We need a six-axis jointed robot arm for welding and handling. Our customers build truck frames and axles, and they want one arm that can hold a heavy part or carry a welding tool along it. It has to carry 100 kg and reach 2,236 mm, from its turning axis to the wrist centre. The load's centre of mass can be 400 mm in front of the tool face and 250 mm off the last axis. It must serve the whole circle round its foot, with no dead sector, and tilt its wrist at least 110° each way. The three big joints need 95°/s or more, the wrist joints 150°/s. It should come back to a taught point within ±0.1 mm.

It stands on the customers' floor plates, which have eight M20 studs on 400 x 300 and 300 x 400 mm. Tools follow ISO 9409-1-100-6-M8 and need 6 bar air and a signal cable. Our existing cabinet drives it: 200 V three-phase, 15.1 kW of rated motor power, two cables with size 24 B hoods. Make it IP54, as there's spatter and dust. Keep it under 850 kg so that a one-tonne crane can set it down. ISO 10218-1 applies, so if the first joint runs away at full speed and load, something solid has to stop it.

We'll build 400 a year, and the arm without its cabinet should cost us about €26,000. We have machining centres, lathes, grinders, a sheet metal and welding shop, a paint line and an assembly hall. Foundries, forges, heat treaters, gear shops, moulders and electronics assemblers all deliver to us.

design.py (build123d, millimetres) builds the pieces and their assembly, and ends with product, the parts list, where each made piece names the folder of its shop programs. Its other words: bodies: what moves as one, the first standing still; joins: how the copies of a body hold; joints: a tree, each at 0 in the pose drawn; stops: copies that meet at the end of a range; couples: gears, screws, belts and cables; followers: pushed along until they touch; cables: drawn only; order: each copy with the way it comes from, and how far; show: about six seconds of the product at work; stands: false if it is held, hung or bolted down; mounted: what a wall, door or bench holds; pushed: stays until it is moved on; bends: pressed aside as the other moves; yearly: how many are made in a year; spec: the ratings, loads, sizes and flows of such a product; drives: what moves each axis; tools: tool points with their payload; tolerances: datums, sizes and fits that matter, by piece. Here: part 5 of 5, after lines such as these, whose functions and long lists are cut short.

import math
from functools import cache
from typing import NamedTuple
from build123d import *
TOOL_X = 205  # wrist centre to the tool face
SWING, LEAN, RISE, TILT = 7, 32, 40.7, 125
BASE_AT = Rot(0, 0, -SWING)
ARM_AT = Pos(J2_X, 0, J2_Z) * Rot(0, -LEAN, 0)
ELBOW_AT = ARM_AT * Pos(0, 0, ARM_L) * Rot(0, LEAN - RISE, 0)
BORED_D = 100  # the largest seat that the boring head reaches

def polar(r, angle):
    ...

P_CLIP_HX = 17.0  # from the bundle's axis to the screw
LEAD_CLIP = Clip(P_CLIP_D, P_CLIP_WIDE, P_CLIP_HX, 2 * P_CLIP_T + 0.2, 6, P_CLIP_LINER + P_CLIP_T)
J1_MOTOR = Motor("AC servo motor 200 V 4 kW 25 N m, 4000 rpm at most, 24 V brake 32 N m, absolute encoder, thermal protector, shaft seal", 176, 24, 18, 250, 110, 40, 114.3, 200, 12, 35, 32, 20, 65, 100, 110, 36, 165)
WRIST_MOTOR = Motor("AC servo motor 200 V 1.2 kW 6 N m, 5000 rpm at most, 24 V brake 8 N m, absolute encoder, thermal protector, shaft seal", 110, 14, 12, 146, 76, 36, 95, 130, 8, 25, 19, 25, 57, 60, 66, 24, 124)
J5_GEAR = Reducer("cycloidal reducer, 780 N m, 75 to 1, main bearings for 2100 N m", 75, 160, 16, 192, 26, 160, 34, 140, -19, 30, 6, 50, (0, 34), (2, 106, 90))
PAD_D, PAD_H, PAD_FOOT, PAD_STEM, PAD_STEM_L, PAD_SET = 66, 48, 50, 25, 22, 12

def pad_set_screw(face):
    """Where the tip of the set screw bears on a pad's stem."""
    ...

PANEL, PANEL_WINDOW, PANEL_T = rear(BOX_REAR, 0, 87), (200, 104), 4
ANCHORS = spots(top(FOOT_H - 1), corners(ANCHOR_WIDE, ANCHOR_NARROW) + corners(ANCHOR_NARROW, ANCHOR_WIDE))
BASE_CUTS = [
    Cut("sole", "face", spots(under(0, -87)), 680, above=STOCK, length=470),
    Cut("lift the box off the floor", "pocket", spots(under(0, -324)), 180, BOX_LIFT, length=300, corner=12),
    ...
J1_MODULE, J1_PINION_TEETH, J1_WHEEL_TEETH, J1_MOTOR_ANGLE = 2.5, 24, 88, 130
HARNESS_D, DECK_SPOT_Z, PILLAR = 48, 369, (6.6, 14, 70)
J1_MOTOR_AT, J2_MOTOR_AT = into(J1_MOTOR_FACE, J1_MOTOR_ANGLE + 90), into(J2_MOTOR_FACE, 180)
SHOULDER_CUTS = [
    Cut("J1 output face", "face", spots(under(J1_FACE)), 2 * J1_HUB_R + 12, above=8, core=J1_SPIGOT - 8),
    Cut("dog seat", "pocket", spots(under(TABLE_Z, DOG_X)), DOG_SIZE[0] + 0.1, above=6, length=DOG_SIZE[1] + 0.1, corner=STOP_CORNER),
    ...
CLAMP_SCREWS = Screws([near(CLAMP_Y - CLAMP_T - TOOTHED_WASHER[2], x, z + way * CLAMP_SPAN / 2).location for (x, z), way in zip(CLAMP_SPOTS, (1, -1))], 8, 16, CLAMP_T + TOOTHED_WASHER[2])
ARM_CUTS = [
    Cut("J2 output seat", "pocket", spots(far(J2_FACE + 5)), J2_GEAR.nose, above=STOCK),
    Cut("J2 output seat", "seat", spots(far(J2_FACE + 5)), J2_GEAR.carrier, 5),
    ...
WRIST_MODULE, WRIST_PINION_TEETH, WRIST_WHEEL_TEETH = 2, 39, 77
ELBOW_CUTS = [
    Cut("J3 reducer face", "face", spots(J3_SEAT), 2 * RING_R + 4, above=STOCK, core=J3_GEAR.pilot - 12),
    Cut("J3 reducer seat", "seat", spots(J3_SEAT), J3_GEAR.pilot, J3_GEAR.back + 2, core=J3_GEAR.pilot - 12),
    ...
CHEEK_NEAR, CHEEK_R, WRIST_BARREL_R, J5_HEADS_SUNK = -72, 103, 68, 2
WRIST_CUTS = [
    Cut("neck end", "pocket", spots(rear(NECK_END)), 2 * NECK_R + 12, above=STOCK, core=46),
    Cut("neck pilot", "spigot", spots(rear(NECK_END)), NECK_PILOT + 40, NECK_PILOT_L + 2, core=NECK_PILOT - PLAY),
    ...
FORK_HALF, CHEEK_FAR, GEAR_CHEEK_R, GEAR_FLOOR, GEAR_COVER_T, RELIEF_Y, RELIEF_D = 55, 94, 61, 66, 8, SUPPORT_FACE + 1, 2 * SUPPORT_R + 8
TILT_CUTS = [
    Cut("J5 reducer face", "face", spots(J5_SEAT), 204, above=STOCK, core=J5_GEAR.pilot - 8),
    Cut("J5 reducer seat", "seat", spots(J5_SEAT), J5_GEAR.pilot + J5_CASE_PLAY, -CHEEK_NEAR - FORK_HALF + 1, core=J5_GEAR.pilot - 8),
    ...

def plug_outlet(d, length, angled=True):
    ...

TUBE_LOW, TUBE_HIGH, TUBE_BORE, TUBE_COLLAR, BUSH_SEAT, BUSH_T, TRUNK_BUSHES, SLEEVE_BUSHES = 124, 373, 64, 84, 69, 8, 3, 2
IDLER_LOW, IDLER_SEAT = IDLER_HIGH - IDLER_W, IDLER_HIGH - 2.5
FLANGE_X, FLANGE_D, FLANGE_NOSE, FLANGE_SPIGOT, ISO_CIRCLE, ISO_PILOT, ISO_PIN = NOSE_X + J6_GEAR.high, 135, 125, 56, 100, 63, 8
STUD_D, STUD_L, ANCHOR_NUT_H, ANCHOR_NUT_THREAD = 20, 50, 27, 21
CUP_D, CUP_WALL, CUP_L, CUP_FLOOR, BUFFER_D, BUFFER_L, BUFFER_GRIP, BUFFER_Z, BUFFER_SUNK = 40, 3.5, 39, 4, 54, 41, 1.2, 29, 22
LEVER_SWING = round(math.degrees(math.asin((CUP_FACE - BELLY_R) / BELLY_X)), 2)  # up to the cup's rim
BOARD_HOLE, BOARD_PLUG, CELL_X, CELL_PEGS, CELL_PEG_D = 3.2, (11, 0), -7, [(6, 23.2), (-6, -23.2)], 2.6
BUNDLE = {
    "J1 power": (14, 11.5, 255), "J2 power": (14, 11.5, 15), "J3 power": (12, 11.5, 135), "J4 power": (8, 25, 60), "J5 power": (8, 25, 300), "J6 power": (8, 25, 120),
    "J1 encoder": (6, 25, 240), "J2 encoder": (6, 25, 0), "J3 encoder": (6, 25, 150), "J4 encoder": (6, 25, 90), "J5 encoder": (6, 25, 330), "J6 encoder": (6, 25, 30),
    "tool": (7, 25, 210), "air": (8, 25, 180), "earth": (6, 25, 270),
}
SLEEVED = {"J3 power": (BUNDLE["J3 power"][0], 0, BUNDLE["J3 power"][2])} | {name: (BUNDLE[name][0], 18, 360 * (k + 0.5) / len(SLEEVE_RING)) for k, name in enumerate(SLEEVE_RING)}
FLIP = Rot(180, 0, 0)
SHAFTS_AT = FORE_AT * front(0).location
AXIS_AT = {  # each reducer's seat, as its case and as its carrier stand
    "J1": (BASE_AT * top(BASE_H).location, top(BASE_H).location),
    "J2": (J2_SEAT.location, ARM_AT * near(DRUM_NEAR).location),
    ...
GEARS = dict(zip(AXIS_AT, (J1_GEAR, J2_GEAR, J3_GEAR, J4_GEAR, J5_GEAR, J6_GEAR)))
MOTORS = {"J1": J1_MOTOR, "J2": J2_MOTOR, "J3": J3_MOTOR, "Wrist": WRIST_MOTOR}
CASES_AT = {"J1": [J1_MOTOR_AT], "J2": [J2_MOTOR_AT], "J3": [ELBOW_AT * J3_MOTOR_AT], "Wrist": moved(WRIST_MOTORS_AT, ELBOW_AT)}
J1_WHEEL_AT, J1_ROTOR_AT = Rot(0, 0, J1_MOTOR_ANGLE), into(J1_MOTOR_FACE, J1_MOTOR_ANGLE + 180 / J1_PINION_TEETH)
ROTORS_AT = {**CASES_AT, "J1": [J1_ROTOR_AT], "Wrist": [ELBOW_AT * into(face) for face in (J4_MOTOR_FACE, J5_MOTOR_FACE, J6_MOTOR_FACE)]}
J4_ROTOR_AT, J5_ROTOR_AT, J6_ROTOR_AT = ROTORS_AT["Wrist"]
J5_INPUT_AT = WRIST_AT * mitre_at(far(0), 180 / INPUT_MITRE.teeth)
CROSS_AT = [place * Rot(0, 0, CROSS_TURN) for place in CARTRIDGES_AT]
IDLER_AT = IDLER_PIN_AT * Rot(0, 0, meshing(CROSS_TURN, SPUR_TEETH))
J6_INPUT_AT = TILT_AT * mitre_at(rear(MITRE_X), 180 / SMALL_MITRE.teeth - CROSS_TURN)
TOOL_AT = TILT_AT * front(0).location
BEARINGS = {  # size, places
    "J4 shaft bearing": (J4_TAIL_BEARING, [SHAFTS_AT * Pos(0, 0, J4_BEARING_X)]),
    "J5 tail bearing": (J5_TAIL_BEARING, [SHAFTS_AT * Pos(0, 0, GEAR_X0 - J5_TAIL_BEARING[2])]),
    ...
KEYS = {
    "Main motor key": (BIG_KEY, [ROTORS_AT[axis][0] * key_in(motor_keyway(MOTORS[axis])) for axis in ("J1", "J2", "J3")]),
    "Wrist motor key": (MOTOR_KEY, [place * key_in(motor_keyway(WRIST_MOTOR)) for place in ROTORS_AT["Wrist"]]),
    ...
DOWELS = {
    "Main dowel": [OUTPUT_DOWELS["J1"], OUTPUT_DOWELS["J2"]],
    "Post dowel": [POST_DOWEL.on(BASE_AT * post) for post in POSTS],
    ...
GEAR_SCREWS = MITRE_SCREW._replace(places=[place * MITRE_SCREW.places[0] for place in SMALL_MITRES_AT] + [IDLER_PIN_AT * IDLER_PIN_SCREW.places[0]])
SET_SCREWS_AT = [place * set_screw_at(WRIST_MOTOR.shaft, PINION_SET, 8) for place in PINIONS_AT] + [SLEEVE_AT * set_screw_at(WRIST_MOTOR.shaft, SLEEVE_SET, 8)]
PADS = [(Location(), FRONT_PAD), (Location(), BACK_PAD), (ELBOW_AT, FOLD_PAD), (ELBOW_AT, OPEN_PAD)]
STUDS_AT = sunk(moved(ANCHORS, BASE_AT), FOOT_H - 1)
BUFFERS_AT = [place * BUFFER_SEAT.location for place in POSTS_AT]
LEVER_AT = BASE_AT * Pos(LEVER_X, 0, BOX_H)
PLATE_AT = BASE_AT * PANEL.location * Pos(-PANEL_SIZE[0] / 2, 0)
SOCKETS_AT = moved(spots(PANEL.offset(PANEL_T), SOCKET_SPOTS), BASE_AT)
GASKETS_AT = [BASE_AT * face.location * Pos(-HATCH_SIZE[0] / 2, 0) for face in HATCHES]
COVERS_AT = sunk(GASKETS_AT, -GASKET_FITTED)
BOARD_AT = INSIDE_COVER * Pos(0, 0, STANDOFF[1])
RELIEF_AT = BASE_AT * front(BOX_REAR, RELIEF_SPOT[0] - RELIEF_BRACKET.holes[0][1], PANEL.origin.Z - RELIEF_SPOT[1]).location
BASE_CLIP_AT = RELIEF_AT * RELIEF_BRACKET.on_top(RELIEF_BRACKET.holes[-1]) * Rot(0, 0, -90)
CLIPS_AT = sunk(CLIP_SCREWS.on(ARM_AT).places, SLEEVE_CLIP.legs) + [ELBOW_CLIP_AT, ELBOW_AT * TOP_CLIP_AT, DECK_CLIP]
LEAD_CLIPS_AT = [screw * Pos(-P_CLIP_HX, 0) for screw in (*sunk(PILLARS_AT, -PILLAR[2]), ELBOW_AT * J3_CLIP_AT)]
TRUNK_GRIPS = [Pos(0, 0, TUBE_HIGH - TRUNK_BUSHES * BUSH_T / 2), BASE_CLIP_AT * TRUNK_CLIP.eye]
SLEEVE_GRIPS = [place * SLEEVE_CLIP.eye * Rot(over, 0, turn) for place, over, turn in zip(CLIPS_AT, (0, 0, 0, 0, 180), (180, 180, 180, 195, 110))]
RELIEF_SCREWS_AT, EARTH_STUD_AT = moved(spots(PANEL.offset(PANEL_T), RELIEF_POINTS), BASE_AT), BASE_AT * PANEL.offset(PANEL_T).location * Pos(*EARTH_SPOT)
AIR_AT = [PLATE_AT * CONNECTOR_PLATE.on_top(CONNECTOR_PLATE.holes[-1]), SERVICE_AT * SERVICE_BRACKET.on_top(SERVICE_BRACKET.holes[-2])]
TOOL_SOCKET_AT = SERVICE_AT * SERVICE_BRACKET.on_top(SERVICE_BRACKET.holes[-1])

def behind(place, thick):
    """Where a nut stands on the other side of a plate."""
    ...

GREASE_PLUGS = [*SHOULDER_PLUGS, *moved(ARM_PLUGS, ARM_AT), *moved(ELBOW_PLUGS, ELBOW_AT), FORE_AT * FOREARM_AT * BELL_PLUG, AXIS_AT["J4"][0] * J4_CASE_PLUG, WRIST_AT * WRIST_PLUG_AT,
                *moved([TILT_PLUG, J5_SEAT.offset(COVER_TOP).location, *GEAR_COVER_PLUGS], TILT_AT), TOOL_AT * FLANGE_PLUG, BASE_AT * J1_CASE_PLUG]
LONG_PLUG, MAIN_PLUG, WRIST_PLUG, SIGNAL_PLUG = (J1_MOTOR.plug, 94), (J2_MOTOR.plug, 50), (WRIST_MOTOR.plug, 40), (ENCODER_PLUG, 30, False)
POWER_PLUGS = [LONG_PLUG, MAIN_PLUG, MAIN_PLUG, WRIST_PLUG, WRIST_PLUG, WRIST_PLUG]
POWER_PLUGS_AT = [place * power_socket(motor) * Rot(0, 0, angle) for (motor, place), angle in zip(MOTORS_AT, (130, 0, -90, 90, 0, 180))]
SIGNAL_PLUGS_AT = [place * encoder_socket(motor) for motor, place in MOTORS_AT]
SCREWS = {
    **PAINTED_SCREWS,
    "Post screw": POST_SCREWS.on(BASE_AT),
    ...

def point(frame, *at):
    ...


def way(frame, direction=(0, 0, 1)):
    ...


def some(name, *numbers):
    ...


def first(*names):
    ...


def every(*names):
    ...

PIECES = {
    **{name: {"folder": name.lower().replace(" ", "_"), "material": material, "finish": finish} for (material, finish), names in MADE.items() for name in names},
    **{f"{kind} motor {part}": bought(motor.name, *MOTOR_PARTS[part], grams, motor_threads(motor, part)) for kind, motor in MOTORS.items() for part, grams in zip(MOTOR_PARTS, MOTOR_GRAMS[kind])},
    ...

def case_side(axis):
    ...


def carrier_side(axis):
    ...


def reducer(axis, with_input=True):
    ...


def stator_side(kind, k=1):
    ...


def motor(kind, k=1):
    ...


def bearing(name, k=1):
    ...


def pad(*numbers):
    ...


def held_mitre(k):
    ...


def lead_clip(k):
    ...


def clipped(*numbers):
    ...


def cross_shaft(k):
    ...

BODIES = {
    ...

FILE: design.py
    "lower arm": [*first("Lower arm"), *carrier_side("J2"), *carrier_side("J3"), *every("J2 output screw", "J3 inner screw", "J3 outer screw"), *some("Grease plug", 3, 4), *some("Bracket screw", 3, 4),
                  *some("Clamp plate", 1, 2), *some("Toothed washer", 1, 2), *clipped(1, 2), "Main dowel-2", "Elbow dowel-1"],
    "J3 rotor": first("J3 motor rotor", "J3 reducer input") + some("Input gear screw", 2) + some("Main motor key", 3),
    "upper arm": [*first("Elbow housing", "Forearm", "Harness bracket", "Service bracket", "Clip nut", "Tool socket", "Tool socket nut", "J4 shaft bearing outer ring", "J5 tail bearing outer ring"), *case_side("J3"), *case_side("J4"), *stator_side("J3"),
                  *stator_side("Wrist", 1), *stator_side("Wrist", 2)[:-2], "Wrist motor bearing-4", *stator_side("Wrist", 3), *pad(3, 4), *every("J3 case screw", "J4 case screw", "Forearm screw", "Wrist motor screw"), *some("Main motor screw", *range(9, 13)),
                  *some("Bracket screw", 5, 6, 7, 8), *some("Grease plug", 5, 6, 7, 8, 9), *some("Input seal", 2, 3, 4), *some("Wrist power plug", 1, 2, 3), *some("Encoder plug", 3, 4, 5, 6),
                  "Main power plug-2", *clipped(3, 4), *lead_clip(3), "J3 clip screw-1", "Air union-2", "Air union nut-2", "Elbow dowel-2", "Case dowel-3", "Flange dowel-2"],
    "J4 rotor": first("Wrist motor rotor", "Wrist pinion", "Wrist motor key", "Hub set screw"),
    "J4 shaft": first("J4 shaft", "J4 wheel", "J4 circlip", "J4 reducer input", "J4 shaft bearing inner ring", "J4 shaft O-ring") + some("Tube key", 1, 2) + ["Collar seal-2"],
    "wrist": [*first("Wrist housing", "Wrist collar", "Window cap", "Collar seal", "Support seal", "J5 head bearing outer ring", "Support bearing outer ring"), *carrier_side("J4"), *carrier_side("J5"), *every("Collar screw", "Neck screw", "J5 output screw"),
              *some("Neck dowel", 1, 2), *some("Wrist dowel", 1, 2), "Grease plug-10"],
    "J5 rotor bearing": ["Wrist motor bearing-3"],
    "J5 rotor": [f"{name}-2" for name in ("Wrist motor rotor", "Wrist pinion", "Wrist motor key", "Hub set screw")],
    "J5 shaft": [*first("J5 shaft", "J5 wheel", "Wheel key", "J5 shaft mitre", "J5 circlip", "J5 tail bearing inner ring", "J5 head bearing inner ring", "J6 shaft bearing outer ring", "Steady bearing outer ring"), *some("J5 shim", 1, 3), "Tube key-3"],
    "J5 input": ["J5 reducer input-1", "J5 input mitre-1", *some("J5 shim", 2, 4), "J5 circlip-2", "Tube key-4"],
    "tilting body": [*first("Tilting body", "J5 cover", "Gear cover", "Idler pin", "Support bearing inner ring", "J5 input bearing"), *case_side("J5"), *case_side("J6"), *some("Bearing cartridge", 1, 2), *some("Small bearing outer ring", 1, 2, 3, 4),
                     *every("J5 case screw", "J6 case screw", "Cartridge screw", "Gear cover screw"), *some("Grease plug", 11, 12, 13, 14), "Small bearing inner ring-5", "Gear washer-5", "Gear screw-5", "Flange dowel-3"],
    "J6 shaft cage": first("J6 shaft bearing cage"),
    "J6 shaft": [*first("J6 shaft", "Coupling sleeve", "Sleeve key", "J6 shaft bearing inner ring", "Steady bearing inner ring"), *held_mitre(1), "Gear key-1", "Wrist motor rotor-3", "Wrist motor key-3", "Hub set screw-3"],
    "first cross shaft": cross_shaft(1),
    "idler": ["Idler gear-1", "Small bearing outer ring-5"],
    "second cross shaft": cross_shaft(2),
    "J6 input": ["J6 reducer input-1", "Gear key-6", *held_mitre(4)],
    "tool flange": first("Tool flange", "Flange dowel") + carrier_side("J6") + every("Flange screw") + ["Grease plug-15"],
}
PRESSED = {
    "Base-1": some("Post dowel", 1, 2) + first("Case dowel"),
    **{f"Crush cup-{k}": some("J1 buffer", k) for k in (1, 2)},
    "Shoulder-1": first("Cable tube", "Input seal", "Main dowel") + ["Case dowel-2"],
    "Cable tube-1": some("Harness bush", 1, 2, 3),
    "Battery cover-1": some("Standoff", 1, 2, 3, 4),
    "J1 reducer carrier-1": first("Tube seal"),
    **{f"{axis} motor rotor-1": some("Main motor key", k) for k, axis in enumerate(("J1", "J2", "J3"), 1)},
    **{f"Wrist motor rotor-{k}": some("Wrist motor key", k) for k in (1, 2, 3)},
    "Lower arm-1": ["Main dowel-2", "Elbow dowel-1"],
    "Elbow housing-1": ["Input seal-2", "Elbow dowel-2", "Case dowel-3"],
    "Forearm-1": some("Input seal", 3, 4) + ["Flange dowel-2"],
    "J4 reducer input-1": ["Collar seal-2"],
    "J4 shaft-1": first("J4 shaft bearing inner ring", "J4 wheel") + some("Tube key", 1, 2),
    "J5 wheel-1": first("J5 tail bearing inner ring"),
    "J5 shaft-1": first("J5 head bearing inner ring", "Wheel key", "J5 shaft mitre") + ["Tube key-3"],
    "J6 shaft-1": first("Sleeve key", "J6 shaft bearing inner ring", "Steady bearing inner ring", "Gear key", "J6 mitre gear"),
    "Wrist collar-1": first("Collar seal", "Wrist dowel"),
    "Wrist housing-1": first("Window cap", "Support seal") + some("Neck dowel", 1, 2),
    "J5 reducer carrier-1": ["Wrist dowel-2"],
    "J5 reducer input-1": ["Tube key-4", "J5 input mitre-1"],
    "Tilting body-1": ["Flange dowel-3"],
    **{f"Cross shaft-{k}": some("Small bearing inner ring", 2 * k - 1, 2 * k) + some("Gear key", 2 * k, 2 * k + 1) + some("Cheek gear", k) + some("J6 mitre gear", k + 1) for k in (1, 2)},
    "J6 reducer input-1": ["Gear key-6", "J6 mitre gear-4"],
    "Tool flange-1": first("Flange dowel"),
}
CLAMPED = {"Trunk clip-1": some("Harness bush", 4, 5, 6), **{f"Harness clip-{k}": clipped(k)[2:] for k in range(1, len(CLIPS_AT) + 1)}}
BONDED = {  # with retaining compound
    "Elbow housing-1": first("J5 tail bearing outer ring"),
    "Forearm-1": first("J4 shaft bearing outer ring"),
    "J5 shaft-1": first("J6 shaft bearing outer ring"),
    "Wrist housing-1": first("J5 head bearing outer ring", "Support bearing outer ring"),
    **{f"Bearing cartridge-{k}": some("Small bearing outer ring", 2 * k - 1, 2 * k) for k in (1, 2)},
    "Idler gear-1": some("Small bearing outer ring", 5),
    "J5 cover-1": first("J5 input bearing"),
}


def hinge(name, on, moves, frame, limits=None, **more):
    return {"name": name, "type": "hinge", "on": on, "moves": moves, "at": point(frame), "axis": way(frame), **({"range": limits} if limits else {}), **more}


def couple(follows, drive, ratio, follower, driver, **more):
    return {"follows": follows, "drive": drive, "ratio": ratio, "between": [follower, driver], **more}


def in_reducer(follows, axis, sign=1):
    return couple(follows, axis, sign * GEARS[axis].ratio, f"{axis} reducer input-1", f"{axis} reducer carrier-1", unit=True)


def drive(axis, kind, k, rated, peak, speed, **more):
    return {"joint": axis, "by": [f"{kind} motor stator-{k}", f"{kind} motor rotor-{k}"], "rated": rated, "peak": peak, "speed": speed, "brake": True, **more}


# The wrist is coupled: the J5 motor also turns with J4, and the J6 motor with both. A couple has one drive, so each such turn is split into two hinges
SPUR_RATIO = WRIST_WHEEL_TEETH / WRIST_PINION_TEETH
JOINTS = [
    hinge("J1", "base", "shoulder", AXIS_AT["J1"][1], [-180 - SWING, 180 - SWING]),
    hinge("J2", "shoulder", "lower arm", AXIS_AT["J2"][0] * FLIP, [LEAN - 90, LEAN + 155]),
    hinge("J3", "lower arm", "upper arm", AXIS_AT["J3"][1], [LEAN - RISE - 80, LEAN - RISE + 130]),
    hinge("J4", "upper arm", "wrist", AXIS_AT["J4"][0], [-360, 360]),
    hinge("J5", "wrist", "tilting body", AXIS_AT["J5"][1], [TILT - 125, TILT + 125]),
    hinge("J6", "tilting body", "tool flange", AXIS_AT["J6"][0], [-360, 360]),
    hinge("stop lever", "base", "stop lever", LEVER_AT, [-LEVER_SWING, LEVER_SWING]),
    hinge("J1 wheel", "shoulder", "J1 wheel", AXIS_AT["J1"][1]),
    hinge("J1 rotor", "shoulder", "J1 rotor", J1_ROTOR_AT),
    hinge("J2 rotor", "shoulder", "J2 rotor", J2_MOTOR_AT),
    hinge("J3 rotor", "upper arm", "J3 rotor", ROTORS_AT["J3"][0]),
    hinge("J4 shaft", "upper arm", "J4 shaft", BEARINGS["J4 shaft bearing"][1][0]),
    hinge("J4 rotor", "upper arm", "J4 rotor", J4_ROTOR_AT),
    hinge("J5 input", "wrist", "J5 input", J5_INPUT_AT * Pos(0, 0, CHEEK_NEAR)),
    hinge("J5 shaft", "wrist", "J5 shaft", BEARINGS["J5 head bearing"][1][0]),
    hinge("J5 rotor's share of J4", "upper arm", "J5 rotor bearing", J5_ROTOR_AT),
    hinge("J5 rotor", "J5 rotor bearing", "J5 rotor", J5_ROTOR_AT),
    hinge("J6 input", "tilting body", "J6 input", AXIS_AT["J6"][0]),
    hinge("second cross shaft", "tilting body", "second cross shaft", CROSS_AT[1] * Pos(0, 0, -FORK_HALF)),
    hinge("idler", "tilting body", "idler", IDLER_AT * Pos(0, 0, IDLER_SEAT)),
    hinge("first cross shaft", "tilting body", "first cross shaft", CROSS_AT[0] * Pos(0, 0, -FORK_HALF)),
    hinge("J6 shaft's share of J5", "J5 shaft", "J6 shaft cage", BEARINGS["J6 shaft bearing"][1][0]),
    hinge("J6 shaft", "J6 shaft cage", "J6 shaft", BEARINGS["J6 shaft bearing"][1][0]),
]
COUPLES = [
    in_reducer("J1 wheel", "J1"),
    couple("J1 rotor", "J1 wheel", J1_WHEEL_TEETH / J1_PINION_TEETH, "J1 pinion-1", "J1 wheel-1"),
    in_reducer("J2 rotor", "J2", -1),
    in_reducer("J3 rotor", "J3", -1),
    in_reducer("J4 shaft", "J4"),
    couple("J4 rotor", "J4 shaft", -SPUR_RATIO, "Wrist pinion-1", "J4 wheel-1"),
    couple("J5 input", "J5", J5_GEAR.ratio, "J5 reducer input-1", "J5 input bearing-1", unit=True),
    couple("J5 shaft", "J5 input", -1, "J5 shaft mitre-1", "J5 input mitre-1"),
    couple("J5 rotor", "J5 shaft", -SPUR_RATIO, "Wrist pinion-2", "J5 wheel-1"),
    couple("J5 rotor's share of J4", "J4", -SPUR_RATIO, "Wrist pinion-2", "J5 wheel-1"),
    in_reducer("J6 input", "J6"),
    couple("second cross shaft", "J6 input", 1, "J6 mitre gear-3", "J6 mitre gear-4"),
    couple("idler", "second cross shaft", -1, "Idler gear-1", "Cheek gear-2"),
    couple("first cross shaft", "idler", -1, "Cheek gear-1", "Idler gear-1"),
    couple("J6 shaft", "first cross shaft", -1, "J6 mitre gear-1", "J6 mitre gear-2"),
    couple("J6 shaft's share of J5", "J5", J5_GEAR.ratio - 1, "J6 mitre gear-1", "J6 mitre gear-2"),
]

def put(copies, frame=None, travel=60, back=False):
    """A step: the copies come along the frame's z, from its + side unless `back`."""
    step = {"put": [copies] if isinstance(copies, str) else copies}
    return {**step, "from": way(frame, (0, 0, -1 if back else 1)), "travel": travel} if frame else step


def drive_in(name, *numbers):
    places, length = SCREWS[name].places, SCREWS[name].length
    return put(some(name, *numbers) or every(name), places[numbers[0] - 1 if numbers else 0], length + 2)


def lay_key(name, k):
    return put(f"{name}-{k}", KEYS[name][1][k - 1], 10)


def pin(name, k):
    dowel = DOWELS[name][k - 1]
    return put(f"{name}-{k}", dowel.place, dowel.length)


def close_port(k):
    return put(f"Grease plug-{k}", GREASE_PLUGS[k - 1], 15)


def from_the_side(copies, place, lift, outward):
    """They come in level, and then go down the place's z."""
    return {"put": copies, "path": [[lift * v for v in way(place)], list(outward)]}


def aside(name, steps, frame, travel, back=False):
    return [{"group": name, "steps": steps}, put(f"@{name}", frame, travel, back)]


def fasten_gear(k):
    return [put(f"Gear washer-{k}", GEAR_SCREWS.places[k - 1], 10), drive_in("Gear screw", k)]


def fit_pad(k):
    frame, face = PADS[k - 1]
    return [put(pad(k)[:2], frame * face.location, PAD_STEM_L + 8), put(f"Pad set screw-{k}", frame * pad_set_screw(face), 32)]


def stop_post(k):
    at = BUFFERS_AT[k - 1]
    return aside(f"post {k}", [put(f"Stop post-{k}"), put(f"Crush cup-{k}", at, 30), drive_in("Cup screw", k) | {"travel": CUP_L + 20}, put(f"J1 buffer-{k}", at, BUFFER_L + 5)], BASE_AT, 100)


def fill(name, numbers, grip):
    return [put(f"{name}-{k}", grip, 30) for k in numbers]


def sleeve_clip(k):
    return [*aside(f"clip {k}", [put(f"Harness clip-{k}"), *fill("Sleeve bush", (2 * k - 1, 2 * k), SLEEVE_GRIPS[k - 1])], CLIPS_AT[k - 1], 40), drive_in("Clip screw", k)]


def axial_motor(axis, k):
    at = CASES_AT[axis][0]
    steps = [put(motor(axis)), lay_key("Main motor key", k + 1), put(f"{axis} reducer input-1", at), drive_in("Input gear screw", k) | {"travel": 110}]
    return [put(f"Input seal-{k}", at, 40, True), *aside(f"{axis} motor", steps, at, 200, True), drive_in("Main motor screw", *range(4 * k + 1, 4 * k + 5)) | {"travel": MOTORS[axis].length + 20}]


def wrist_motor(k, hub):
    at = ROTORS_AT["Wrist"][k - 1]
    steps = [put(motor("Wrist", k)), lay_key("Wrist motor key", k), put(hub, at), put(f"Hub set screw-{k}", SET_SCREWS_AT[k - 1], 12)]
    return [*aside(f"J{k + 3} motor", steps, at, 100, True), drive_in("Wrist motor screw", *range(4 * k - 3, 4 * k + 1)) | {"travel": WRIST_MOTOR.length + 15}]


def cartridge(k):
    at = CROSS_AT[k - 1]
    steps = [put(f"Bearing cartridge-{k}"), put(bearing("Small bearing", 2 * k - 1), at, 20), put(f"Cross shaft-{k}", at, 75, True), put(bearing("Small bearing", 2 * k), at, 35, True),
             put(f"J6 shim-{k + 1}", at, 25), put(f"J6 shim-{k + 4}", at, 25, True), lay_key("Gear key", 2 * k), lay_key("Gear key", 2 * k + 1),
             put(f"J6 mitre gear-{k + 1}", at, 25), put(f"Cheek gear-{k}", at, 25, True), *fasten_gear(k + 1), put(f"J6 circlip-{k}", at, 10, True)]
    return [*aside(f"cartridge {k}", steps, at, 100, True), drive_in("Cartridge screw", *range(4 * k - 3, 4 * k + 1))]


UP, J2_OUT, J5_OUT, FORWARD = BASE_AT, AXIS_AT["J2"][0], AXIS_AT["J5"][0], SHAFTS_AT
ANCHOR_STUDS = some("Anchor stud", *range(1, len(ANCHORS) + 1))
INNER_SHAFTS = [
    put("J5 shaft-1"), put(bearing("J5 head bearing"), FORWARD, 55), put("J5 shim-1", FORWARD, 45), lay_key("Tube key", 3), put("J5 shaft mitre-1", FORWARD, 45), put("J5 shim-3", FORWARD, 20), put("J5 circlip-1", FORWARD, 20),
    *aside("inner shaft", [put("J6 shaft-1"), put(bearing("Steady bearing"), FORWARD, 185), put(bearing("J6 shaft bearing") + first("J6 shaft bearing cage"), FORWARD, 35),
                           put("J6 shim-1", FORWARD, 25), lay_key("Gear key", 1), put("J6 mitre gear-1", FORWARD, 25), *fasten_gear(1)], FORWARD, 880),
]
WRIST_STEPS = [  # the collar's seal goes on last, in view, in a fitting tool that takes its lip up the shaft's cone
    put("Wrist housing-1"), put(some("Neck dowel", 1, 2), FORWARD, 20, True), *aside("collar", [put("Wrist collar-1"), pin("Wrist dowel", 1)], FORWARD, 50, True), drive_in("Neck screw"),
    put(bearing("Support bearing"), J5_OUT, 25, True), put("Support seal-1", J5_OUT, 20, True), *aside("inner shafts", INNER_SHAFTS, FORWARD, 960), put("Collar seal-1", FORWARD, 590, True), put("Window cap-1", FORWARD, 20),
    lay_key("Wheel key", 1), lay_key("Sleeve key", 1),
]
OUTER_SHAFT = [  # bearing and wheel are pressed on while the bare shaft stands on an anvil
    put("J4 shaft-1"), put(bearing("J4 shaft bearing"), FORWARD, 60, True), lay_key("Tube key", 1), put("J4 wheel-1", FORWARD, 40, True), put("J4 circlip-1", FORWARD, 20, True),
    lay_key("Tube key", 2), put("J4 shaft O-ring-1", FORWARD, 10),
]
FOREARM_STEPS = [
    put("Forearm-1"), put("Input seal-3", FORWARD, 40, True), put("Input seal-4", FORWARD, 90), pin("Flange dowel", 2), put(reducer("J4"), FORWARD, 80), drive_in("J4 case screw"), put("Collar seal-2", FORWARD, 25),
    *aside("outer shaft", OUTER_SHAFT, FORWARD, 430, True),
]
COLLAR_STEPS = [from_the_side(some("Collar screw", 3 * k + 1, 3 * k + 2, 3 * k + 3), FORWARD, 80, way(FORWARD, (*polar(60, 30 + 60 * k), 0))) for k in range(6)]
J5_STEPS = [
    put(reducer("J5")), pin("Wrist dowel", 2), put("J5 shim-2", J5_INPUT_AT, 35), from_the_side(["Tube key-4"], KEYS["Tube key"][1][3], 3.3, way(J5_INPUT_AT, (0, 0, 35))), put("J5 input mitre-1", J5_INPUT_AT, 35),
    put("J5 shim-4", J5_INPUT_AT, 20), put("J5 circlip-2", J5_INPUT_AT, 20),
]
J6_STEPS = [put(reducer("J6")), put("J6 shim-4", J6_INPUT_AT, 25), from_the_side(["Gear key-6"], KEYS["Gear key"][1][5], 3.2, way(J6_INPUT_AT, (0, 0, 25))), put("J6 mitre gear-4", J6_INPUT_AT, 25), *fasten_gear(4)]
PLATE_STEPS = [
    put("Connector plate-1"), put(first("Power socket", "Signal socket", "Air union"), PLATE_AT, 25), drive_in("Socket screw"), drive_in("Earth stud"), put("Toothed washer-3", PLATE_AT, 25, True), put(first("Air union nut", "Earth nut"), PLATE_AT, 25, True),
    put("Relief bracket-1", RELIEF_AT, 30), drive_in("Clip screw", 6, 7), put(some("Clip nut", 3, 4), RELIEF_AT, 20),
    *aside("trunk clip", [put("Trunk clip-1"), *fill("Harness bush", (4, 5, 6), TRUNK_GRIPS[1])], BASE_CLIP_AT, 20), drive_in("Clip screw", 8), put("Clip nut-2", BASE_CLIP_AT, 20, True),
]
ORDER = [
    put("Base-1"), pin("Post dowel", 1), pin("Post dowel", 2), pin("Case dowel", 1),
    *aside("J1 reducer", [put(reducer("J1") + ["J1 output seal-2"]), put("J1 wheel-1", UP, 20), drive_in("J1 wheel screw")], UP, 100), drive_in("J1 case screw"),
    *stop_post(1), *stop_post(2), drive_in("Post screw"),
    put("Stop lever-1", UP, 100), put("Lever screw-1", UP, 130),
    *aside("shoulder", [put("Shoulder-1"), put("Cable tube-1", UP, 130, True), pin("Main dowel", 1), put("Stop dog-1", UP, 20, True), drive_in("Dog screw")], UP, 260), drive_in("J1 output screw"),
    put("Tube seal-1", UP, 25, True), put("Floor cover-1", UP, 20, True), drive_in("Floor screw"),
    put(ANCHOR_STUDS, UP, STUD_L + 5, True),
    *(from_the_side([copy], UP, 30, place.position * 1.5) for k, place in enumerate(STUDS_AT, 1) for copy in (*some("Anchor washer", k, k + 8), f"Anchor nut-{k}")),
    close_port(2), *aside("J1 motor", [put(motor("J1")), lay_key("Main motor key", 1), put("J1 pinion-1", J1_ROTOR_AT), put("Pinion washer-1", J1_ROTOR_AT, 10), drive_in("J1 pinion screw")], UP, 120),
    drive_in("Main motor screw", 1, 2, 3, 4) | {"travel": J1_MOTOR.length + 20}, *fill("Harness bush", (1, 2, 3), UP), *sleeve_clip(5),
    put(some("Pillar", 1, 2), UP, 20), put(lead_clip(1), UP, 20), put(lead_clip(2), UP, 20), drive_in("Pillar screw"),
    pin("Case dowel", 2), put(reducer("J2", False), J2_OUT, 80), drive_in("J2 case screw"), *fit_pad(1), *fit_pad(2),
    *aside("lower arm", [put("Lower arm-1"), pin("Main dowel", 2), pin("Elbow dowel", 1)], J2_OUT, 120), drive_in("J2 output screw"), close_port(1), *axial_motor("J2", 1),
    *aside("elbow", [put("Elbow housing-1"), pin("Elbow dowel", 2), pin("Case dowel", 3), put(reducer("J3", False), J2_OUT, 60), drive_in("J3 case screw"), *fit_pad(3), *fit_pad(4)], J2_OUT, 130, True), drive_in("J3 inner screw"), drive_in("J3 outer screw"),
    close_port(5), close_port(7), *axial_motor("J3", 2),
    *aside("J5 wheel", [put("J5 wheel-1"), put(bearing("J5 tail bearing"), FORWARD, 15, True)], FORWARD, 110),
    *aside("forearm", FOREARM_STEPS, FORWARD, 140), drive_in("Forearm screw"), *aside("wrist", WRIST_STEPS, FORWARD, 640), *COLLAR_STEPS,
    *wrist_motor(1, "Wrist pinion-1"), *wrist_motor(2, "Wrist pinion-2"), *wrist_motor(3, "Coupling sleeve-1"), close_port(10),
    put("Tilting body-1", TOOL_AT, 190), *cartridge(1), *aside("J5 reducer", J5_STEPS, J5_OUT, 90),
    drive_in("J5 output screw"), *aside("J5 cover", [put("J5 cover-1"), put("J5 input bearing-1", J5_OUT, 20, True)], J5_OUT, 30), drive_in("J5 case screw"), *cartridge(2),
    put("Idler pin-1", J5_OUT, 40, True), drive_in("Cartridge screw", 9, 10),
    *aside("idler", [put("Idler gear-1"), put(bearing("Small bearing", 5), J5_OUT, 20, True)], J5_OUT, 30, True), *fasten_gear(5), put("Gear cover-1", J5_OUT, 20, True), drive_in("Gear cover screw"),
    pin("Flange dowel", 3), *aside("J6 reducer", J6_STEPS, TOOL_AT, 70), drive_in("J6 case screw"), *aside("tool flange", [put("Tool flange-1"), pin("Flange dowel", 1)], TOOL_AT, 20), drive_in("Flange screw"),
    *(close_port(k) for k in (3, 4, 6, 8, 9, *range(11, len(GREASE_PLUGS)))), close_port(len(GREASE_PLUGS)) | {"travel": 60},
    put("Harness guard-1", UP, 10), drive_in("Bracket screw", 1, 2), put(some("Clamp plate", 1, 2), J2_OUT, 40), put(some("Toothed washer", 1, 2), J2_OUT, 40), drive_in("Bracket screw", 3, 4),
    *sleeve_clip(1), *sleeve_clip(2), *sleeve_clip(4), put(lead_clip(3), J2_OUT, 20, True), drive_in("J3 clip screw"),
    *aside("harness bracket", [put("Harness bracket-1"), *sleeve_clip(3), put("Clip nut-1", J2_OUT, 20, True)], J2_OUT, 40), drive_in("Bracket screw", 5, 6),
    put("Service bracket-1", FORWARD, 40), drive_in("Bracket screw", 7, 8), put(["Air union-2", "Tool socket-1"], FORWARD, 25), put(["Air union nut-2", "Tool socket nut-1"], FORWARD, 25, True), drive_in("Earth screw"), drive_in("Base earth screw"),
    *(put(name, at, 15) for name, at in zip(["J1 power plug-1", *some("Main power plug", 1, 2), *some("Wrist power plug", 1, 2, 3), *some("Encoder plug", *range(1, 7))], POWER_PLUGS_AT + SIGNAL_PLUGS_AT)),
    *aside("connector plate", PLATE_STEPS, PLATE_AT, 200), drive_in("Plate screw"),
    *(put(f"Hatch gasket-{k}", at, 10) for k, at in enumerate(GASKETS_AT, 1)),
    *aside("battery", [put("Battery cover-1"), put(some("Standoff", 1, 2, 3, 4), COVERS_AT[1], 12), put("Battery board-1", BOARD_AT, 10), drive_in("Board screw")], COVERS_AT[1], 40), drive_in("Side cover screw", 5, 6, 7, 8),
    put("Side cover-1", COVERS_AT[0], 20), drive_in("Side cover screw", 1, 2, 3, 4),
]


# ---- Cables. Supply rails, all from the controller's cabinet through the two sockets on the base:
#   200 V three-phase, from one amplifier an axis: J1 60 A, J2 70 A, J3 45 A, J4 to J6 18 A each at peak; each motor has its own power lead, with earth; its amplifier trips on overload.
#   24 V, 6 A: the six brakes, from the cabinet's brake outputs, on a pair in each power lead. The cabinet's stop buttons cut both rails, and the brakes close.
#   5 V, 1.5 A: the six encoders, each on its own shielded lead to its amplifier's input.
#   3.6 V, under 1 mA: the battery board keeps the encoders' turn counts, through its lead to the signal socket and a pair in each encoder lead.
#   Earth: from the power socket to a stud on the bare connector plate, which lies on the base's bare face; in each power lead to its motor; by its own lead to the lower arm; by a strap from the J2 motor to the shoulder.
#   24 V, 2 A and air at 6 bar for the tool: one lead and one tube, to the bracket on the elbow.
# All leads are torsion cables for 360 degrees a metre; they twist with J1 over the 510 mm between the bushes in the base and those in the tube.
# A station is a body, a point, and the frame of the bush or clip that holds the lead there, if any.
def stations(body, frame, *points):
    return [(body, (frame * Pos(p)).position, None) for p in points]


def gripped(body, grip, length):
    return [(body, (grip * Pos(0, 0, side * length / 2)).position, Plane(grip)) for side in (-1, 1)]


def headings(path):
    legs = [(b[1] - a[1]).normalized() for a, b in zip(path, path[1:])]
    return [grip.z_dir if grip else (come + go).normalized() for (*_, grip), come, go in zip(path, legs[:1] + legs, legs + legs[-1:])]


def alongside(path, places):
    """The way of one lead in a bundle, at a radius and an angle round each station."""
    side, shifted = None, []
    for (body, at, grip), heading, place in zip(path, headings(path), places):
        side = grip.y_dir if grip else (side - heading * side.dot(heading)).normalized()
        u, v = polar(*place)
        shifted.append((body, at + side * u + heading.cross(side) * v, grip))
    return shifted


def leaving(body, outlet, length):
    return stations(body, outlet, (0, 0, 0), (0, 0, length))


def through_bush(body, k):
    return gripped(body, SLEEVE_GRIPS[k - 1], SLEEVE_BUSHES * BUSH_T)


def through_clip(name, body):
    """A motor's two leads lie one over the other in their clip, and press into its rubber."""
    axis, kind = name.split()
    beside = BUNDLE[f"{axis} encoder"][0] / 2 if kind == "power" else -BUNDLE[f"{axis} power"][0] / 2
    return gripped(body, LEAD_CLIPS_AT[int(axis[1]) - 1] * Pos(P_CLIP_HX, 0) * LEAD_CLIP.eye * Pos(0, beside), LEAD_CLIP.width)


def cable(d, finish, path):
    return {"d": d, "finish": finish, "through": [[body, [round(v, 1) for v in at], [round(v, 3) for v in heading]] for (body, at, _), heading in zip(path, headings(path))]}


WORLD = Location()
TRUNK = [
    *gripped("base", TRUNK_GRIPS[1], TRUNK_BUSHES * BUSH_T), *stations("base", BASE_AT, (-180, 27, 80), (-125, 17, 56), (-62, 4, 48), (-17, 0, 70), (0, 0, 115), (0, 0, 145)),
    *gripped("shoulder", TRUNK_GRIPS[0], TRUNK_BUSHES * BUSH_T),
]
ARCH = stations("shoulder", WORLD, (-17, -6, 412), (-43, -18, 432), (-73, -35, 425), (-90, -61, 385), (-95, -95, 375))  # from the bush down the trough to the deck's clip, clear of the lower arm when that lies back
SLEEVE_WAY = [
    *through_bush("shoulder", 5), *stations("shoulder", WORLD, (-64, -172, 370), (-30, -201, 365), (18, -220, 362), (80, -229, 363), (148, -231, 384), (206, -231, 434)),
    *stations("lower arm", ARM_AT, (-62, -230, -5), (-16, -226, 80)), *through_bush("lower arm", 1), *stations("lower arm", ARM_AT, (4, -203, 410)), *through_bush("lower arm", 2),
    *stations("lower arm", ARM_AT, (-30, -222, 700), (-70, -228, 790), (-78, -228, 877)), *stations("upper arm", ELBOW_AT, (-25, -226, 80), (26, -204, 166)),
    *through_bush("upper arm", 3), *stations("upper arm", ELBOW_AT, (112, -160, 350), (123, -92, 421)), *through_bush("upper arm", 4), *stations("upper arm", ELBOW_AT, (129, 50, 445), (125, 85, 428)),
]
HELD = [k for k, (*_, grip) in enumerate(SLEEVE_WAY) if grip]
SLEEVES = [SLEEVE_WAY[start : end + 1] for start, end in zip(HELD[1::2], HELD[2::2] + [len(SLEEVE_WAY)])] + [ARCH[2:] + SLEEVE_WAY[:1]]  # a length from each bush to the next, and one in the trough
PAST_FIRST_CLAMP, BEFORE_BRACKET = HELD[3] + 1, HELD[6]
POWER_ENDS = [place * plug_outlet(*size) for place, size in zip(POWER_PLUGS_AT, POWER_PLUGS)]
SIGNAL_ENDS = [place * plug_outlet(*SIGNAL_PLUG) for place in SIGNAL_PLUGS_AT]
EARTH_AT = [behind(EARTH_STUD_AT, PANEL_T) * Pos(0, 0, 12), CLAMP_SCREWS.on(ARM_AT).places[0] * Pos(0, 6.5, 3) * Rot(-90, 0, 0)]
LEADS = {  # socket and place on it, stations of the sleeve that it shares, free points and its own clip, end
    "J1 power": (0, -42, 0, [(-2, -11, 425), (-50, -50, 456), "clip", (-177, -52, 452)], POWER_ENDS[0]),
    "J2 power": (0, -24, 0, [(0, 19, 419), "clip", (118, 141, 439)], POWER_ENDS[1]),
    "J3 power": (0, -6, None, [(133, 140, 388), (143, 174, 328), "clip", (122, 198, 205), (62, 230, 160), (14, 216, 143)], POWER_ENDS[2]),
    "J4 power": (0, 10, None, [(121, 113, 377)], POWER_ENDS[3]),
    "J5 power": (0, 20, BEFORE_BRACKET, [(38, -150, 238)], POWER_ENDS[4]),
    "J6 power": (0, 30, None, [(85, 140, 412), (15, 140, 402), (-35, 90, 368)], POWER_ENDS[5]),
    "J1 encoder": (1, -35, 0, [(16, -16, 432), (-44, -54, 470), "clip", (-166, -44, 490), (-176, -24, 548), (-198, -6, 600)], SIGNAL_ENDS[0]),
    "J2 encoder": (1, -25, 0, [(4, 30, 428), "clip", (60, 120, 462), (78, 190, 476)], SIGNAL_ENDS[1]),
    "J3 encoder": (1, -15, None, [(133, 150, 396), (143, 184, 332), "clip", (120, 186, 190), (28, 178, 140)], SIGNAL_ENDS[2]),
    "J4 encoder": (1, -5, None, [(100, 124, 418), (45, 128, 408)], SIGNAL_ENDS[3]),
    "J5 encoder": (1, 5, BEFORE_BRACKET, [(26, -156, 250), (-6, -146, 318)], SIGNAL_ENDS[4]),
    "J6 encoder": (1, 15, None, [(80, 128, 428), (-10, 104, 425), (-68, 36, 400)], SIGNAL_ENDS[5]),
    "tool": (1, 25, None, [(158, 140, 385), (171, 187, 295)], behind(TOOL_SOCKET_AT, 18)),
    "air": (None, 0, None, [(148, 146, 380), (167, 198, 267)], behind(AIR_AT[1], 18)),
    "earth": (0, 39, PAST_FIRST_CLAMP, [(6, -201, 264), (29, -186, 263)], EARTH_AT[1]),
}
FRAMES, JACKETS = {"shoulder": WORLD, "lower arm": ARM_AT, "upper arm": ELBOW_AT}, {"air": "blue plastic", "earth": "#9bb53c plastic"}


def terminal(socket, along):
    return behind(AIR_AT[0], 18) if socket is None else behind(SOCKETS_AT[socket] * Pos(along, 0), 14)


def lead(name, socket, along, shared, free, end):
    (d, *in_trunk), path = BUNDLE[name], TRUNK + (ARCH + SLEEVE_WAY[:shared]) * (shared != 0)
    bundle, body = alongside(path, [in_trunk if k < len(TRUNK) else SLEEVED[name][1:] for k in range(len(path))]), path[-1][0]
    branch = [station for p in free for station in (through_clip(name, body) if p == "clip" else stations(body, FRAMES[body], p))]
    return cable(d, JACKETS.get(name, "black rubber"), leaving("base", terminal(socket, along), 3 * d) + bundle + branch + leaving(body, end, 2.5 * d)[::-1])


BATTERY_LEAD = stations("base", BOARD_AT, (*BOARD_PLUG, 8), (*BOARD_PLUG, 22)) + stations("base", BASE_AT, (-322, 84, 94), (-340, 56, 97), (-350, 22, 80)) + leaving("base", terminal(1, 40), 20)[::-1]
BASE_EARTH = leaving("base", terminal(0, 47), 20) + leaving("base", EARTH_AT[0], 22)[::-1]
SHOULDER_EARTH = stations("shoulder", WORLD, (374, 116, 442), (374, 116, 428), (391, 99, 402), (392, 97, 386))
CABLES = [*(cable(HARNESS_D, "silver", length) for length in SLEEVES), *(lead(name, *row) for name, row in LEADS.items()), cable(5, "black rubber", BATTERY_LEAD), *(cable(BUNDLE["earth"][0], JACKETS["earth"], way) for way in (BASE_EARTH, SHOULDER_EARTH))]


def gauged(cuts, datum, zones=(0.05, 0.08), on_floor=False, deep=()):
    """A casting's seats are held to H7. Its datums are one of them, and the face beside that or at its floor.
    `zones`: of the other seats' positions, where they are bored and where they are too large for that and milled. `deep`: seats whose floor sets a gear."""
    seats = [cut for cut in cuts if cut.kind == "seat"]
    main = next(cut for cut in seats if cut.name == datum)
    face = (main.d / 2 - 3, 0, -main.depth) if on_floor else (main.d / 2 + 3, 0, 0)
    return {"general": "ISO 2768-mK", "datums": [point(main.places[0], *face), point(main.places[0], main.d / 2, 0, -main.depth / 2)],
            "features": [{"at": point(place, 0, 0, -cut.depth / 2), "d": cut.d, "size": "H7", **({} if cut is main else {"position": zones[cut.d > BORED_D]})} for cut in seats for place in cut.places]
            + [{"at": point(cut.places[0], cut.d / 2 - 1.5, 0, -cut.depth), "place": 0.05} for cut in seats if cut.name in deep]}


TOLERANCES = {
    "Base": gauged(BASE_CUTS, "J1 reducer seat", (0.2, 0.2)),
    "Shoulder": gauged(SHOULDER_CUTS, "J1 output seat", (0.12, 0.08)),  # its bored seats take only a seal and the cable tube
    "Lower arm": gauged(ARM_CUTS, "J2 output seat", (0.3, 0.3), on_floor=True),  # the controller holds the link's measured length
    "Elbow housing": gauged(ELBOW_CUTS, "forearm seat"),
    "Wrist housing": gauged(WRIST_CUTS, "J5 output seat", deep=["J5 shaft bearing seat"]),
    "Tilting body": gauged(TILT_CUTS, "J6 reducer seat"),
}

product = {
    "name": "Six-axis welding and handling robot arm, 100 kg",
    "yearly": 400,
    "pieces": PIECES,
    "bodies": BODIES,
    "joins": [[copy, host, join] for join, table in (("press", PRESSED), ("glue", BONDED), ("clamp", CLAMPED)) for host, copies in table.items() for copy in copies],
    "joints": JOINTS,
    "couples": COUPLES,
    "stops": [{"joint": "stop lever", "at": side * LEVER_SWING, "between": ["Stop lever-1", f"Crush cup-{k}"]} for k, side in ((1, -1), (2, 1))],
    "bends": [[f"J1 buffer-{k}", "Stop lever-1"] for k in (1, 2)],
    "followers": [{"joint": "stop lever", "between": ["Stop lever-1", "Stop dog-1"], "pushed": True}],
    "drives": [
        drive("J1", "J1", 1, 2600, 6500, 140),
        drive("J2", "J2", 1, 4900, 12000, 110),
        drive("J3", "J3", 1, 2450, 4900, 140),
        drive("J4", "Wrist", 1, 721, 1800, 175),
        drive("J5", "Wrist", 2, 721, 1800, 175, **{"with": "J4"}),
        drive("J6", "Wrist", 3, 294, 900, 255, **{"with": "J5"}),  # it turns with J4 too
    ],
    "tools": [{"on": "Tool flange-1", "at": point(TOOL_AT, 0, 0, TOOL_X), "payload_kg": 100}],
    "cables": CABLES,
    "tolerances": TOLERANCES,
    "order": ORDER,
    "show": [
        {"move": {"J1": -60, "J2": 45, "J3": -25, "J5": 70}, "seconds": 1.5},
        {"move": {"J1": -45, "J2": 70, "J3": -15, "J4": 35, "J5": 80, "J6": -90}, "seconds": 1},
        {"move": {"J1": 35, "J2": 62, "J3": -28, "J4": -35, "J5": 70, "J6": 120}, "seconds": 2, "steady": True},
        {"move": {"J1": 20, "J2": 35, "J3": 10, "J4": 90, "J5": 150, "J6": 280}, "seconds": 1},
        {"move": {"J1": 0, "J2": 0, "J3": 0, "J4": 0, "J5": 0, "J6": 0}, "seconds": 1.5},
    ],
    "stands": False,
    "mounted": first("Base") + ANCHOR_STUDS,
    "spec": {"grams": 770000, "volts": 200, "watts": 15100, "ip": 54, "mates": [["Tool flange-1", f"PCD {ISO_CIRCLE}"]]},
}
